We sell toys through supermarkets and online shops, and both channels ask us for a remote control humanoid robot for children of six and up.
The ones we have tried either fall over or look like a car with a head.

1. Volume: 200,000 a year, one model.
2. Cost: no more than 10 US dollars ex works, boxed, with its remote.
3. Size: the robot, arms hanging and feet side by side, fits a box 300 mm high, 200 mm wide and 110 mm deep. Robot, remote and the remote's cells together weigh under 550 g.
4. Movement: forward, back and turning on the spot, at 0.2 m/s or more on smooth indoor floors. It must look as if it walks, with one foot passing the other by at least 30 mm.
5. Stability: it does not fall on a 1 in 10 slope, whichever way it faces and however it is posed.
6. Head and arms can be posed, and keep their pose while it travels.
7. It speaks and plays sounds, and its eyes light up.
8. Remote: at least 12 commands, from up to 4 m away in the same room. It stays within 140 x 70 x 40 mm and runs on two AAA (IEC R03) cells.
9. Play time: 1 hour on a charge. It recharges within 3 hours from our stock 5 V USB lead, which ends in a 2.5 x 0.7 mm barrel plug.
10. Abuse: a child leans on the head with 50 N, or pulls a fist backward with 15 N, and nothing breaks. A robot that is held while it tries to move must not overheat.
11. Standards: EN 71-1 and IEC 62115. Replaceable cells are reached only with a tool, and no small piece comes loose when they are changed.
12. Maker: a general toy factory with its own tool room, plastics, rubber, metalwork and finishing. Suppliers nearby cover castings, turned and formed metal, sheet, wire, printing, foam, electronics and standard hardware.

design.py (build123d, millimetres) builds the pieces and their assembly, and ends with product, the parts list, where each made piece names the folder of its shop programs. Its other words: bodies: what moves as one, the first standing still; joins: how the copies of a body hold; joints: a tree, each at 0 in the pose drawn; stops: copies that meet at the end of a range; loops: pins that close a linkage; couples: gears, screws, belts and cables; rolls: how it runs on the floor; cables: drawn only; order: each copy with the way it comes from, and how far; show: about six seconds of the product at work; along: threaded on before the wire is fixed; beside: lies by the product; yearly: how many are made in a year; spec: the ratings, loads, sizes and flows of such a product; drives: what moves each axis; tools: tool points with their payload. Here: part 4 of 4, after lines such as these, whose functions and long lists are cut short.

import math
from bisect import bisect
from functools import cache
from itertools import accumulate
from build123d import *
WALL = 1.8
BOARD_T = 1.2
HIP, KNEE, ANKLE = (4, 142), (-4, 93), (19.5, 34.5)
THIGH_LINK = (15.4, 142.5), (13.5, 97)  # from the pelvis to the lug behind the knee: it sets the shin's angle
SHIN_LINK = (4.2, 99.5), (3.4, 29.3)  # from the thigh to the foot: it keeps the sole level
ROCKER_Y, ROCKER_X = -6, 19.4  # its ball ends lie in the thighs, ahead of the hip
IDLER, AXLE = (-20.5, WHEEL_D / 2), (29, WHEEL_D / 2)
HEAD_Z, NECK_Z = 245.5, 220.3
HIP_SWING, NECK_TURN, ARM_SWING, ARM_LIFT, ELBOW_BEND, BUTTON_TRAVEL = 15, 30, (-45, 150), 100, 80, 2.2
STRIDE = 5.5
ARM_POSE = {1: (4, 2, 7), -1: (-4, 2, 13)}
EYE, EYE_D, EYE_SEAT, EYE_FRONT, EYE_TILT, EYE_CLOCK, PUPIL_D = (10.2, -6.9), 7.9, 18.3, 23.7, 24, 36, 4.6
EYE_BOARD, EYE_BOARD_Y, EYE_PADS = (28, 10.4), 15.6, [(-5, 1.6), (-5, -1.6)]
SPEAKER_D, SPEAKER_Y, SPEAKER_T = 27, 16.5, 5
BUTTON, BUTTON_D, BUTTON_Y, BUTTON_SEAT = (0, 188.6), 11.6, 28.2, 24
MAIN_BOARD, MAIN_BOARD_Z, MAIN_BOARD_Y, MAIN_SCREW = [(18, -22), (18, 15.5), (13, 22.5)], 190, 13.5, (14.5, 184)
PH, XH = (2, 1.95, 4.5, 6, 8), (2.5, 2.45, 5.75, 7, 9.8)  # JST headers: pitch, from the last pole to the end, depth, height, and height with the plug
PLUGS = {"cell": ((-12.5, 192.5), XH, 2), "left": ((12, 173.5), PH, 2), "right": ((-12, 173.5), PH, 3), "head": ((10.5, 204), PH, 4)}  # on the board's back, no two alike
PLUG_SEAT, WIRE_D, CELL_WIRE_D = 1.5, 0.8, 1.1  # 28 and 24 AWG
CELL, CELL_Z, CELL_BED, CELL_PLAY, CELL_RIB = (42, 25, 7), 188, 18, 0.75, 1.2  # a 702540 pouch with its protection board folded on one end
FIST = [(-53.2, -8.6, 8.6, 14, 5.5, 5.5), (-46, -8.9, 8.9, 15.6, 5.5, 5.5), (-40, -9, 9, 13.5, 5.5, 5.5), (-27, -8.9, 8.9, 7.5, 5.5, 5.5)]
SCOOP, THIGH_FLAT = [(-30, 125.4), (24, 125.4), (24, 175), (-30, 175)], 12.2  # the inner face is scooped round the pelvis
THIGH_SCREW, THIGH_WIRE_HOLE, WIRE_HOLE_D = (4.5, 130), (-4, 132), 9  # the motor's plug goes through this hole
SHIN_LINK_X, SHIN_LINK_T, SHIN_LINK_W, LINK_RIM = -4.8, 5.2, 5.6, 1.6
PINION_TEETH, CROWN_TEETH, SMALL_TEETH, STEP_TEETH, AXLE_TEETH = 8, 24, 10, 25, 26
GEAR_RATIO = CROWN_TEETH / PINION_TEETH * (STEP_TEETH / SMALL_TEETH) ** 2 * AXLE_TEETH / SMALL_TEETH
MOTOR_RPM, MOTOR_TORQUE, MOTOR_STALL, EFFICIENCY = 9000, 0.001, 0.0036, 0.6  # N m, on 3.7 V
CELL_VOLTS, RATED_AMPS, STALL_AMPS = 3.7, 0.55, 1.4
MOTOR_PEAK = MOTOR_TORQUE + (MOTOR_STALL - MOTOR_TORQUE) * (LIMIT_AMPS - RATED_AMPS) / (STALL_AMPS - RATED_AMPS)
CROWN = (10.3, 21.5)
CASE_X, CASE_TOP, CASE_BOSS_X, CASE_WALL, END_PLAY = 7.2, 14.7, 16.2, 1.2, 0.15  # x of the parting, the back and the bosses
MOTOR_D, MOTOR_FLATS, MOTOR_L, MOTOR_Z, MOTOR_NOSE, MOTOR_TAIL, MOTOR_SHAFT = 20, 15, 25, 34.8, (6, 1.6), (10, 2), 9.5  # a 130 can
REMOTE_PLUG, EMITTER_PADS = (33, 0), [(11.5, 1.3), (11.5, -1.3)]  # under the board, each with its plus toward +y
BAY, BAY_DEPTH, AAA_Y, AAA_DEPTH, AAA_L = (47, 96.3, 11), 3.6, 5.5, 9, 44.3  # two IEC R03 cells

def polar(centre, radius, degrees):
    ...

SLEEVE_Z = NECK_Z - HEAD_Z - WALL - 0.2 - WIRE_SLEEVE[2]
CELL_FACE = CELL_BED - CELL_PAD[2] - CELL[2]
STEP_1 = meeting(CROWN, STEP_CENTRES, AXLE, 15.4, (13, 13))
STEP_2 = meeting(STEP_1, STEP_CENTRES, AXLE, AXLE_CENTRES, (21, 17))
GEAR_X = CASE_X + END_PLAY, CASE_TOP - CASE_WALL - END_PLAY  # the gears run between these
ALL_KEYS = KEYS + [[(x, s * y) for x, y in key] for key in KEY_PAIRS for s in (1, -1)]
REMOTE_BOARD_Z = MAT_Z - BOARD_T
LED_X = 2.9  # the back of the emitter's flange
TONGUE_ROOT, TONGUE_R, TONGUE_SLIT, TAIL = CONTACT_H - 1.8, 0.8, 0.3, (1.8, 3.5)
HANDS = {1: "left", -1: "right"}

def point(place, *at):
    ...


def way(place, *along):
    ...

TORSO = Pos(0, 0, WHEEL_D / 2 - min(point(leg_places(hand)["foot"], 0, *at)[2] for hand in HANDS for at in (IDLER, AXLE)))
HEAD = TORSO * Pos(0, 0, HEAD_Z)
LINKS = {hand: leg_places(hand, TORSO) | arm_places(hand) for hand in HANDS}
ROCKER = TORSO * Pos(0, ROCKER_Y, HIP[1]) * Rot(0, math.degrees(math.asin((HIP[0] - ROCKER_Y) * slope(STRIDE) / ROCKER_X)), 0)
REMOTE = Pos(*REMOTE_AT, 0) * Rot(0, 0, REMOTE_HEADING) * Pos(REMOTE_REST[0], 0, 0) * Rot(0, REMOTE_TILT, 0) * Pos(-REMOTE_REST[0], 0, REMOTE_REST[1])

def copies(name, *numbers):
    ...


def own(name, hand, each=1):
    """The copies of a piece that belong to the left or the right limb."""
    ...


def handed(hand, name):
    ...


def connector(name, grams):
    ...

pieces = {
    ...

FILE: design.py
    "Board socket": connector("header JST B2B-PH-K, 2 poles, 2 A", 0.15),
    "Remote socket": connector("header JST B2B-PH-SM4-TB, 2 poles, 2 A", 0.25),
    "Plug": connector("plug JST PHR-2 with crimp contacts, 2 poles, 2 A", 0.12),
    "Right leg socket": connector("header JST B3B-PH-K, 3 poles, 2 A", 0.2),
    "Right leg plug": connector("plug JST PHR-3 with crimp contacts in its outer poles, 2 A", 0.15),
    "Head socket": connector("header JST B4B-PH-K, 4 poles, 2 A", 0.25),
    "Head plug": connector("plug JST PHR-4 with crimp contacts, 4 poles, 2 A", 0.22),
    "Lithium cell": {"bought": "lithium polymer cell 702540, 3.7 V 600 mAh 5 C, 42 long with its protection circuit and thermistor", "finish": "aluminium", "material": "aluminium", "grams": 14},
    "Wire sleeve": {"bought": "silicone cable sleeve 2.7 x 4.6 x 5", "finish": "black rubber", "material": "silicone", "grams": 0.06},
    "Speaker": {"bought": "speaker 27 mm, 8 ohm 1 W", "finish": "black plastic", "material": "steel", "grams": 5},
}

SOCKETS, LEAD_PLUGS = ["Board socket-1", "Right leg socket-1", "Head socket-1", "Cell socket-1"], ["Plug-1", "Right leg plug-1", "Head plug-1", "Cell plug-1"]
PILLS, CONTACTS = copies("Key pill", *range(1, len(ALL_KEYS) + 1)), [*copies("Cell contact", 1, 2), "Bridge contact-1"]
bodies = {
    "torso": ["Torso rear-1", "Torso front-1"],
    "button": ["Power button-1", "Switch plunger-1"],
    "rocker": ["Rocker-1"],
    "head": ["Head front-1", "Head rear-1", "Face plate-1", "Eye board-1", "Board screw-3", "Speaker-1", "Wire sleeve-1", "Friction ring-3", *copies("Eye lens", 1, 2), *copies("Pupil", 1, 2), *copies("Ear cap", 1, 2), *copies("Head screw", 1, 2)],
}
joins = [
    ["Collar window-1", "Torso front-1", "glue"],
    ["Rear window-1", "Torso rear-1", "glue"],
    ["Face plate-1", "Head front-1", "glue"],
    ["Speaker-1", "Head rear-1", "glue"],
    ["Wire sleeve-1", "Head front-1", "clamp"],
    *(["Lithium cell-1", pad, "glue"] for pad in copies("Cell pad", 1, 2)),
    ["Key panel-1", "Remote top-1", "glue"],
    ["Hip shaft-1", "Torso rear-1", "press"],
    ["Power button-1", "Switch plunger-1", "press"],
    *([lens, "Face plate-1", "glue"] for lens in copies("Eye lens", 1, 2)),
    *([f"Pupil-{n}", f"Eye lens-{n}", "glue"] for n in (1, 2)),
    *(["Key mat-1", pill, "overmould"] for pill in PILLS),
    *([contact, "Remote bottom-1", "snap"] for contact in CONTACTS),
    ["Remote socket-1", "Remote board-1", "solder"],
    *([part, "Main board-1", "solder"] for part in ("Power switch-1", "Charging socket-1", "Infrared receiver-1", "Infrared receiver-2", *SOCKETS)),
    *([plug, socket, "press"] for plug, socket in zip([*LEAD_PLUGS, "Plug-2"], [*SOCKETS, "Remote socket-1"])),  # pushed home by hand, and held by the header's friction lock
    *([f"Wheel-{n}", f"Tyre-{n}", "press"] for n in (1, 2)),  # the tyre is stretched over the rim's ridge
]


def hinge(name, on_body, moves, place, at, axis=(1, 0, 0), **more):
    return {"name": name, "type": "hinge", "on": on_body, "moves": moves, "at": point(place, *at), "axis": way(place, *axis), **more}


joints = [
    hinge("neck", "torso", "head", HEAD, (0, 0, NECK_Z - HEAD_Z), (0, 0, 1), range=[-NECK_TURN, NECK_TURN], holds_by=["Friction ring-3", "Torso rear-1"]),
    {"name": "button", "type": "slide", "on": "torso", "moves": "button", "at": point(TORSO, 0, -BUTTON_SEAT, BUTTON[1]), "axis": [0, 1, 0], "range": [0, BUTTON_TRAVEL], "holds_by": ["Switch plunger-1", "Power switch-1"]},
]
stops = [
    *({"joint": "neck", "at": at, "between": ["Head front-1", "Torso rear-1"]} for at in (-NECK_TURN, NECK_TURN)),
    {"joint": "button", "at": 0, "between": ["Power button-1", "Torso front-1"]},
    {"joint": "button", "at": BUTTON_TRAVEL, "between": ["Power button-1", "Power switch-1"]},
]
loops, couples, drives, wheels, fists = [], [], [], [], []

for hand, side in HANDS.items():
    links, (swing, lift, bend) = LINKS[hand], ARM_POSE[hand]
    thigh, shin, foot = links["thigh"], links["shin"], links["foot"]
    step_1, step_2 = own("Step gear", hand, 2)
    wheel, tyre, idler_wheel, thigh_link, link_pin = (own(name, hand)[0] for name in ("Wheel", "Tyre", "Idler wheel", "Thigh link", "Link pin"))
    axle, idler, lift_ring, elbow_ring, hip_ring = (own(name, hand)[0] for name in ("Axle", "Idler axle", "Lift ring", "Elbow ring", "Hip ring"))
    (ring,), (knuckle,), (sleeve,), (case,), (crown,), (pinion,), (axle_gear,), (motor,), (shaft,) = (
        own(name, hand) for name in ("Friction ring", "Knuckle", "Upper arm outer", "Gear case", "Crown gear", "Pinion", "Axle gear", "Motor", "Motor shaft")
    )

    def halves(limb):
        return [handed(hand, f"{limb} outer"), handed(hand, f"{limb} inner")]

    bodies |= {
        f"{side} shoulder": [handed(hand, "shoulder front"), handed(hand, "shoulder rear"), ring, *own("Shoulder screw", hand)],
        f"{side} upper arm": [sleeve, knuckle, lift_ring, elbow_ring, *own("Upper arm inner", hand), *own("Upper arm screw", hand)],
        f"{side} forearm": halves("forearm") + own("Forearm screw", hand, 2),
        f"{side} thigh": [*halves("thigh"), handed(hand, "thigh plate"), hip_ring, *own("Thigh screw", hand, 2), *own("Knee ring", hand), *own("Knee pin", hand)],
        f"{side} shin": halves("shin") + own("Shin screw", hand, 2),
        f"{side} foot": [
            *halves("foot"), case, motor, *own("Foot screw", hand, 2), *own("Case screw", hand, 3), *own("Gear pin", hand, 2),
            *(copy for name in ("Ankle ring", "Toe dome", "Gear lid", "Crown pin", "Ankle pin") for copy in own(name, hand)),
        ],
        f"{side} thigh link": [thigh_link, link_pin],
        f"{side} shin link": own("Shin link", hand),
        f"{side} wheel": [axle, wheel, tyre, axle_gear],
        f"{side} idler": [idler, idler_wheel],
        f"{side} second gear": [step_2],
        f"{side} first gear": [step_1],
        f"{side} crown": [crown],
        f"{side} rotor": [shaft, pinion],
    }
    joins += [
        [handed(hand, "thigh plate"), handed(hand, "thigh outer"), "glue"],
        [*own("Knee ring", hand), handed(hand, "thigh outer"), "glue"],
        [*own("Ankle ring", hand), handed(hand, "foot outer"), "glue"],
        [axle_gear, axle, "press"],
        [wheel, axle, "press"],
        [idler_wheel, idler, "press"],
        [pinion, shaft, "press"],
        [link_pin, thigh_link, "press"],
    ]
    ranges = {
        "hip": [-HIP_SWING - hand * STRIDE, HIP_SWING - hand * STRIDE],
        "swing": [ARM_SWING[0] - swing, ARM_SWING[1] - swing],
        "lift": [-lift, ARM_LIFT - lift],
        "elbow": [-bend, ELBOW_BEND - bend],
    }
    joints += [
        hinge(f"{side} swing", "torso", f"{side} shoulder", links["shoulder"], (0, 0, 0), (-1, 0, 0), range=ranges["swing"], holds_by=[ring, "Torso rear-1"]),
        hinge(f"{side} lift", f"{side} shoulder", f"{side} upper arm", links["upper arm"], (0, 0, 0), (0, -hand, 0), range=ranges["lift"], holds_by=[lift_ring, handed(hand, "shoulder front")]),
        hinge(f"{side} elbow", f"{side} upper arm", f"{side} forearm", links["forearm"], (0, 0, 0), (-1, 0, 0), range=ranges["elbow"], holds_by=[elbow_ring, handed(hand, "forearm outer")]),
        # The right hip has the left one's range and stops, and follows it through the rocker. The greased rings only damp the hips:
        # a stride is held by the drag of the two gear trains, through the floor
        hinge(f"{side} hip", "torso", f"{side} thigh", thigh, (0, *HIP), **({"range": ranges["hip"], "holds_by": [hip_ring, "Hip shaft-1"]} if hand > 0 else {})),
        # Knee, ankle, links and rocker don't turn all round: they go only as far as the hips take them
        hinge(f"{side} knee", f"{side} thigh", f"{side} shin", shin, (0, *KNEE)),
        hinge(f"{side} ankle", f"{side} shin", f"{side} foot", foot, (0, *ANKLE)),
        hinge(f"{side} thigh link", "torso", f"{side} thigh link", links["thigh link"], (0, *THIGH_LINK[0])),
        hinge(f"{side} shin link", f"{side} thigh", f"{side} shin link", links["shin link"], (0, *SHIN_LINK[0])),
        hinge(f"{side} wheel", f"{side} foot", f"{side} wheel", foot, (0, *AXLE)),
        hinge(f"{side} idler", f"{side} foot", f"{side} idler", foot, (0, *IDLER)),
        hinge(f"{side} second gear", f"{side} foot", f"{side} second gear", foot, (sum(GEAR_X) / 2, *STEP_2)),
        hinge(f"{side} first gear", f"{side} foot", f"{side} first gear", foot, (sum(GEAR_X) / 2, *STEP_1)),
        hinge(f"{side} crown", f"{side} foot", f"{side} crown", foot, (CASE_X, *CROWN)),
        hinge(f"{side} rotor", f"{side} foot", f"{side} rotor", foot, (CASE_X, CROWN[0], MOTOR_Z), (0, 0, 1)),
    ]
    meets = {
        "swing": [[handed(hand, "shoulder rear"), "Torso rear-1"], [handed(hand, "shoulder front"), "Torso rear-1"]],
        "lift": [[knuckle, handed(hand, "shoulder front")]] * 2,
        "elbow": [[handed(hand, "forearm outer"), sleeve]] * 2,
        **({"hip": [[handed(hand, "thigh inner"), link_pin]] * 2} if hand > 0 else {}),
    }
    stops += [{"joint": f"{side} {name}", "at": at, "between": pair} for name, pairs in meets.items() for at, pair in zip(ranges[name], pairs)]
    loops += [
        {"between": [f"{side} thigh link", f"{side} shin"], "at": point(shin, 0, *THIGH_LINK[1]), "axis": [1, 0, 0]},
        {"between": [f"{side} shin link", f"{side} foot"], "at": point(foot, SHIN_LINK_X, *SHIN_LINK[1]), "axis": [1, 0, 0]},
        {"between": [f"{side} thigh", "rocker"], "type": "slot", "at": point(ROCKER, hand * ROCKER_X, 0, 0), "axis": [1, 0, 0], "along": way(thigh, *Vector(hand * (HIP[0] - ROCKER_Y), ROCKER_X).normalized())},
    ]
    couples += [
        {"follows": f"{side} second gear", "drive": f"{side} wheel", "ratio": -AXLE_TEETH / SMALL_TEETH, "between": [step_2, axle_gear]},
        {"follows": f"{side} first gear", "drive": f"{side} second gear", "ratio": -STEP_TEETH / SMALL_TEETH, "between": [step_1, step_2]},
        {"follows": f"{side} crown", "drive": f"{side} first gear", "ratio": -STEP_TEETH / SMALL_TEETH, "between": [crown, step_1]},
        {"follows": f"{side} rotor", "drive": f"{side} crown", "ratio": CROWN_TEETH / PINION_TEETH, "between": [pinion, crown]},
    ]
    rated, peak = (round(torque * GEAR_RATIO * EFFICIENCY, 3) for torque in (MOTOR_TORQUE, MOTOR_PEAK))
    drives.append({"joint": f"{side} wheel", "by": [motor, shaft], "rated": rated, "peak": peak, "speed": round(6 * MOTOR_RPM / GEAR_RATIO), "brake": False})
    wheels += [[f"{side} wheel", tyre], [f"{side} idler", idler_wheel]]
    fists.append({"on": handed(hand, "forearm inner"), "at": point(links["forearm"], -hand * FIST[1][3] / 2, 0, FIST[0][0])})
joints.append(hinge("rocker", "torso", "rocker", ROCKER, (0, 0, 0), (0, 1, 0)))


# ---------------------------------------------------------------- order of assembly
def put(names, place, direction, travel, **more):
    return {"put": [names] if isinstance(names, str) else names, "from": way(place, *direction), "travel": travel, **more}


def first(name):
    return {"put": [name]}


def group(name, *steps):
    return {"group": name, "steps": list(steps)}


def leg_steps(hand):
    side, links = HANDS[hand], LINKS[hand]
    thigh, shin, foot = links["thigh"], links["shin"], links["foot"]
    outward, inward, plus, minus = (hand, 0, 0), (-hand, 0, 0), (1, 0, 0), (-1, 0, 0)
    step_1, step_2 = own("Step gear", hand, 2)
    wheel, tyre, idler_wheel, axle, idler = (own(name, hand)[0] for name in ("Wheel", "Tyre", "Idler wheel", "Axle", "Idler axle"))
    plus_half, minus_half = ("outer", "inner")[::hand]
    return [
        group(f"{side} motor", {"put": own("Motor", hand) + own("Motor shaft", hand)}, put(own("Pinion", hand), foot, (0, 0, -1), 8)),
        group(f"{side} axle", first(axle), put(own("Axle gear", hand), foot, plus, 12)),
        group(f"{side} wheel", first(wheel), put(tyre, foot, minus, 14)),
        group(f"{side} idler", first(idler_wheel), put(idler, foot, plus, 22)),
        group(f"{side} link", first(*own("Thigh link", hand)), put(own("Link pin", hand), thigh, outward, 32)),
        group(
            f"{side} drive",
            first(*own("Gear case", hand)),
            put(own("Gear pin", hand, 2) + own("Crown pin", hand), foot, minus, 14),
            put(f"@{side} axle", foot, minus, 14),
            put(step_2, foot, minus, 10),
            put(step_1, foot, minus, 10),
            put(f"@{side} motor", foot, minus, 18),
            put(own("Crown gear", hand), foot, minus, 18),
            put(own("Gear lid", hand), foot, minus, 22),
            put(own("Case screw", hand, 3), foot, minus, 16),
            put(own("Ankle pin", hand), foot, minus, 12),
            put(f"@{side} wheel", foot, minus, 20),
        ),
        # The leg is stacked on one half of its foot, each piece on a peg, pin or cup of the one before, so all is located when the other halves close.
        group(
            f"{side} leg",
            first(handed(hand, f"foot {plus_half}")),
            put(f"@{side} idler", foot, minus, 22),
            put(own("Toe dome", hand), foot, minus, 16),
            put(handed(hand, f"shin {plus_half}"), shin, minus, 25),
            put(f"@{side} link", shin, minus, 10),
            put(f"@{side} drive", foot, minus, 25),
            put(own("Shin link", hand), foot, minus, 22),
            put(handed(hand, f"shin {minus_half}"), shin, minus, 25),
            put(handed(hand, f"foot {minus_half}"), foot, minus, 25),
            put(own("Shin screw", hand, 2), shin, inward, 26),
            put(own("Foot screw", hand, 2), foot, inward, 30),
            put(own("Ankle ring", hand), foot, outward, 6),
            put(handed(hand, "thigh inner"), thigh, inward, 32),
            put(own("Knee pin", hand), thigh, outward, 28),
            put(handed(hand, "thigh outer"), thigh, outward, 20),
            put(own("Thigh screw", hand, 2), thigh, inward, 26),
            put(own("Knee ring", hand), thigh, outward, 6),
            put(own("Hip ring", hand), thigh, inward, 6),
        ),
    ]


def arm_steps(hand):
    shoulder, upper, forearm = (LINKS[hand][name] for name in ("shoulder", "upper arm", "forearm"))
    outward, inward = (hand, 0, 0), (-hand, 0, 0)
    return group(
        f"{HANDS[hand]} arm",
        first(*own("Upper arm outer", hand)),
        put(own("Knuckle", hand), upper, inward, 14),
        put(own("Upper arm inner", hand), upper, inward, 14),
        put(own("Upper arm screw", hand), upper, inward, 18),
        put(own("Elbow ring", hand), upper, outward, 10),
        put(own("Lift ring", hand), upper, (0, -1, 0), 8),
        put(handed(hand, "forearm outer"), forearm, outward, 18),
        put(handed(hand, "forearm inner"), forearm, inward, 14),
        put(own("Forearm screw", hand, 2), forearm, inward, 20),
        put(handed(hand, "shoulder front"), shoulder, (0, -1, 0), 20),
        put(handed(hand, "shoulder rear"), shoulder, (0, 1, 0), 16),
        put(own("Shoulder screw", hand), shoulder, (0, 1, 0), 18),
        put(own("Friction ring", hand), shoulder, inward, 5),
    )


AHEAD, BEHIND, ABOVE, BELOW = (0, -1, 0), (0, 1, 0), (0, 0, 1), (0, 0, -1)
order = [
    *leg_steps(1),
    *leg_steps(-1),
    arm_steps(1),
    arm_steps(-1),
    group("back of head", first("Head rear-1"), put("Speaker-1", HEAD, AHEAD, 22)),
    *(group(f"{side} eye", first(*own("Eye lens", hand)), put(own("Pupil", hand), HEAD, AHEAD, 6)) for hand, side in HANDS.items()),
    group(
        "head",
        first("Head front-1"),
        put("Face plate-1", HEAD, BEHIND, 30),
        *(put(f"@{side} eye", HEAD, BEHIND, 28) for side in HANDS.values()),
        put("Eye board-1", HEAD, BEHIND, 20),
        put("Board screw-3", HEAD, BEHIND, 24),
        put(copies("Ear cap", 1, 2), HEAD, BEHIND, 16),
        put("Wire sleeve-1", HEAD, BEHIND, 10),
        put("@back of head", HEAD, BEHIND, 18),
        put(copies("Head screw", 1, 2), HEAD, BEHIND, 28),
        put("Friction ring-3", HEAD, BELOW, 5),
    ),
    group(
        "board",
        first("Main board-1"),
        put(["Power switch-1", "Switch plunger-1"], TORSO, AHEAD, 5),
        put(["Charging socket-1", "Infrared receiver-1"], TORSO, AHEAD, 5),
        put([*SOCKETS, "Infrared receiver-2"], TORSO, BEHIND, 5),
        put("Power button-1", TORSO, AHEAD, 6),
    ),
    group("cell", first("Lithium cell-1"), put("Cell pad-1", TORSO, BEHIND, 5), put("Cell pad-2", TORSO, AHEAD, 5)),
    group("keys", first("Key mat-1"), put(PILLS, REMOTE, BELOW, 4)),
    group("coder", first("Remote board-1"), put("Remote socket-1", REMOTE, BELOW, 5)),
    group("remote tub", first("Remote bottom-1"), put(CONTACTS, REMOTE, BELOW, 24)),
    group(
        "remote",
        first("Remote top-1"),
        put("Key panel-1", REMOTE, ABOVE, 5),
        put("@keys", REMOTE, BELOW, 14),
        put("@coder", REMOTE, BELOW, 8),
        put("Emitter-1", REMOTE, BELOW, 6),
        put("Plug-2", REMOTE, BELOW, 10),  # its lead, already soldered to the tub's contacts, lets the tub stand 45 away
        put("@remote tub", REMOTE, BELOW, 14),
        put(copies("Remote screw", 1, 2, 3), REMOTE, BELOW, 22),
        put(copies("AAA cell", 1, 2), REMOTE, BELOW, 20),
        put("Cell door-1", REMOTE, BELOW, 10),
        put(copies("Door screw", 1, 2), REMOTE, BELOW, 14),
    ),
    first("Torso rear-1"),
    put("Rear window-1", TORSO, AHEAD, 32),
    put("Hip shaft-1", TORSO, (1, 0, 0), 65),
    put("@cell", TORSO, AHEAD, 24),
    put("Cell cover-1", TORSO, AHEAD, 16),
    put(copies("Cover screw", 1, 2), TORSO, AHEAD, 18),
    put("Rocker-1", TORSO, AHEAD, 18),
    # A leg, held against its stop, takes the shaft first, then its link's pin finds the funnel, and last the rocker's ball its slot.
    *(put(f"@{side} leg", TORSO, (hand, 0, 0), 42) for hand, side in HANDS.items()),
    *(put(own(name, hand), TORSO, (hand, 0, 0), 8) for hand in HANDS for name in ("Hip washer", "Hip screw")),
    *(put(handed(hand, "thigh plate"), TORSO, (hand, 0, 0), 8) for hand in HANDS),
    *(put(f"@{side} arm", TORSO, AHEAD, 45) for side in HANDS.values()),
    put("@head", TORSO, AHEAD, 45),
    # The chest is held 50 off the open back while the four plugs are pushed home, the cell's last; the leads' loops fold in as it closes.
    group(
        "chest",
        first("Torso front-1"),
        put("Collar window-1", TORSO, AHEAD, 20),
        put("@board", TORSO, BEHIND, 32),
        put(copies("Board screw", 1, 2), TORSO, BEHIND, 22),
        *(put(plug, TORSO, BEHIND, 14) for plug in LEAD_PLUGS),
    ),
    put("@chest", TORSO, AHEAD, 50),
    put(copies("Torso screw", 1, 2, 3, 4, 5), TORSO, BEHIND, 32),
    put("@remote", TORSO, ABOVE, 30),
]


# ---------------------------------------------------------------- wiring
def lead(pole, *stretches, d=WIRE_D):
    """A wire through stretches of (body, place, points). A point may name its direction; the others follow their neighbours."""
    stops = [(body, Vector(point(place, *p[:3])), p[3:] and Vector(way(place, *p[3]))) for body, place, points in stretches for p in points]
    through = []
    for k, (body, at, along) in enumerate(stops):
        along = along or (at - stops[k - 1][1]).normalized() + (stops[k + 1][1] - at).normalized()
        through.append([body, [round(v, 2) for v in at], [round(v, 3) for v in along.normalized()]])
    return {"d": d, "finish": "red plastic" if pole > 0 else "black plastic", "through": through}


def from_plug(name, place):
    """A wire's first two points, as it leaves its plug; place runs from 1 at the first pole to -1 at the last."""
    (x, z), (pitch, *_, top), poles = PLUGS[name]
    x, y = x + place * pitch * (poles - 1) / 2, BOARD_T - MAIN_BOARD_Y + top
    return [(x, y, z, BEHIND), (x, y + 1, z, BEHIND)]


def motor_lead(hand, pole):
    """A loop in the belly, down the pelvis, through the hip's window, ahead of the knee's pivot, to a tag on the motor."""
    side, links, apart = HANDS[hand], LINKS[hand], pole * 0.6
    (hole_y, hole_z), tag = polar(THIGH_WIRE_HOLE, 1, 90), (CASE_X, CROWN[0] + pole * 7.5, MOTOR_Z + MOTOR_L + 4.5)
    loop = [(hand * x, y, z + apart) for x, y, z in ((13, 4, 170), (13, 12.5, 166), (8, 16, 163.5), (3.5, 11, 163), (3.5, -8, 162.5), (8.5, -15, 160.5), (13, -9, 158))]
    pelvis = [(hand * 9.5 + apart, -2.5, 154), (hand * 8, -1.6 + apart, 147), (hand * 8.2, -2 + apart, 141), (hand * 13.5, -2.5 + apart, hole_z, (hand, 0, 0))]
    thigh = [(-hand * (THIGH_FLAT - WALL - 1), hole_y + apart, hole_z, (hand, 0, 0)), (-hand * 2.5, -5 + apart, 129), (hand * 2 + apart, -7, 119), (apart, -10.5, 108)]
    shin = [(apart, -11.5, 96), (apart, -10.5, 87.5), (4 + apart, -3, 80), (CASE_X, 4 + 3 * pole, 74.5 + pole)]
    foot = [(CASE_X, 13.6, 69.6)] * (pole > 0) + [(*tag, (0, 0.3 * (pole > 0), -1))]
    return lead(pole, ("torso", TORSO, from_plug(side, pole) + loop + pelvis), *((f"{side} {name}", links[name], points) for name, points in (("thigh", thigh), ("shin", shin), ("foot", foot))))


def head_lead(hand, pole, *points):
    """A loop behind the board, then up the neck's bore, each of the four wires in its own quarter."""
    place = (2 * hand + pole) / 3
    start, bore, wide = from_plug("head", place), (hand * 0.65, pole * 0.65), 1.5 * place
    loop = [(start[0][0] + 1, 1, 200), (16 + wide, 1.5, 186, BELOW), (8.5, 1.5, 177.5 - wide, (-1, 0, 0)), (1 - wide, 1.5, 186, ABOVE), (*bore, 207, ABOVE)]
    return lead(pole, ("torso", TORSO, start + loop), ("head", HEAD, [(*bore, SLEEVE_Z, ABOVE), (*bore, NECK_Z - HEAD_Z + 1, ABOVE), *points]))


def cell_lead(pole):
    """A loop behind the board, then round the cover's edge to the cell's short end."""
    apart, end = pole * 0.7, (-CELL[0] / 2, CELL_FACE + CELL[2] / 2, CELL_Z - 9 + pole)
    loop = [(-11.5, 3, 197), (-16.5, 3, 203), (-22, 3, 197), (-18, 3, 188), (-7, 3, 185), (-8.5, 3, 178), (-20, 3, 177.5), (-27, 7.5, 179)]
    return lead(pole, ("torso", TORSO, [*from_plug("cell", pole), *((x, y + apart, z) for x, y, z in loop[:-1]), (*loop[-1][:2], end[2]), (*end, (1, 0, 0))]), d=CELL_WIRE_D)


def remote_lead(pole):
    """From the plug round a loop in the nose to a contact's tail. The cell on the side of +y turns its plus to its tail."""
    x, top = REMOTE_PLUG[0], REMOTE_BOARD_Z - PH[4]
    loop = [(32.5, 6, -9.5), (29, 15, -6), (24, 19, -2), (20.5, 12, -1), (24, 7, -1), (33, 8, -1), (41.5, AAA_Y + 0.5, -1)]
    plug, tail = [(x, pole * PH[0] / 2, z, BELOW) for z in (top, top - 1)], (BAY[0] + 0.05, pole * AAA_Y, TAIL[1] - BAY_DEPTH - 0.6, (1, 0, 0))
    return lead(pole, ("torso", REMOTE, [*plug, *((x, pole * y, z) for x, y, z in loop), tail]))


# Supply: the lithium cell, 3.7 V 3 A, by a 3 A plug of its own kind, through a 2 A resettable fuse and two MOSFETs that the chest button switches.
#   The socket charges it from 5 V at 0.3 A. The cell's own protection circuit reads its thermistor, so two wires leave it.
# Cell rail, 3.7 V, 1.75 A with both wheels held and the sound at its loudest:
#   a DRV8833, with dead time and a thermal cut-out, drives each foot's motor by its own pair of wires down the leg. A motor takes 0.55 A at its rated torque;
#   its 0.3 ohm shunt cuts the 1.4 A of a stall to 0.67 A, or 1.2 W in a 2 W motor, and the controller reads the shunt and ends a move that stalls for a second;
#   a PAM8302A bridge amplifier drives the speaker (0.35 A at its peak) and a MOSFET the eyes' lamps (15 mA), by four wires through the neck.
# Logic rail, 3.0 V 250 mA from an MCP1700: controller, sound memory, and two infrared receivers, which sit on the board, each with an input of its own.
# Every start, stop and reversal is ramped by pulse width at 1 m/s2, half of what lifts a wheel. There are no encoders, and no brakes: at rest the bridges
#   are open, so a robot that is pushed along only spins its motors. The chest button cuts both rails, and leaves only the charger on the cell;
#   the remote's stop key ends a move.
# Remote: two R03 cells, 3 V, by a plug to its board, where a MOSFET blocks reversed cells. It pulses the emitter with 70 mA.
cables = []
for pole, eye_pad, emitter_pad in zip((1, -1), EYE_PADS, EMITTER_PADS):
    eye_z = EYE[1] + eye_pad[1]
    cables += [
        cell_lead(pole),
        *(motor_lead(hand, pole) for hand in HANDS),
        head_lead(-1, pole, (-2, -2 + pole, -15 + pole), (eye_pad[0], -9, eye_z, AHEAD), (eye_pad[0], BOARD_T - EYE_BOARD_Y, eye_z, AHEAD)),
        head_lead(1, pole, (1 + pole * 1.5, 2, -16), (pole * 3, 8.5, -9, BEHIND), (pole * 3, SPEAKER_Y - 2.7, -9, BEHIND)),
        remote_lead(pole),
        lead(pole, ("torso", REMOTE, [(LED_X + 4, emitter_pad[1], 0, (1, 0, 0)), (*emitter_pad, REMOTE_BOARD_Z, ABOVE)]), d=0.5),  # the emitter's own bare leg, bent up to the board
    ]

product = {
    "name": "Remote-control humanoid toy robot",
    "yearly": 200000,
    "pieces": pieces,
    "bodies": bodies,
    "joins": joins,
    "joints": joints,
    "stops": stops,
    "loops": loops,
    "couples": couples,
    "drives": drives,
    "tools": [fist | {"payload_kg": 0} for fist in fists],  # the fists are moulded shut, and carry nothing
    "rolls": {"along": [0, -1, 0], "wheels": wheels},
    "beside": ["Remote bottom-1"],
    "cables": cables,
    "order": order,
    # Only the wheels are driven: a stride is one foot rolling faster than the other. Arms and head keep their pose while it moves.
    "show": [
        {"light": True, "seconds": 0.3},
        {"move": {"roll": 25, "left hip": -18}, "seconds": 0.6},
        {"move": {"roll": 55, "left hip": 9}, "seconds": 0.7},
        {"move": {"roll": 85, "left hip": -18}, "seconds": 0.7},
        {"move": {"roll": 100, "left hip": 0}, "seconds": 0.5},
        {"move": {"left swing": 125, "left lift": 25, "left elbow": 45, "right swing": 35, "right lift": 70, "right elbow": 65, "neck": -25}, "seconds": 1.3},
        {"move": {"roll": 0}, "seconds": 0.9},
        {"move": {"left swing": 0, "left lift": 0, "left elbow": 0, "right swing": 0, "right lift": 0, "right elbow": 0, "neck": 0}, "seconds": 1},
    ],
    "spec": {
        "grams": 468,
        "volts": CELL_VOLTS,
        "run_hours": 1,
        # A child leans on its head, or tugs at a fist.
        "loads": [{"on": "Head rear-1", "newtons": 50, "way": BELOW}, *(fist | {"newtons": 15, "way": BEHIND} for fist in fists)],
    },
}
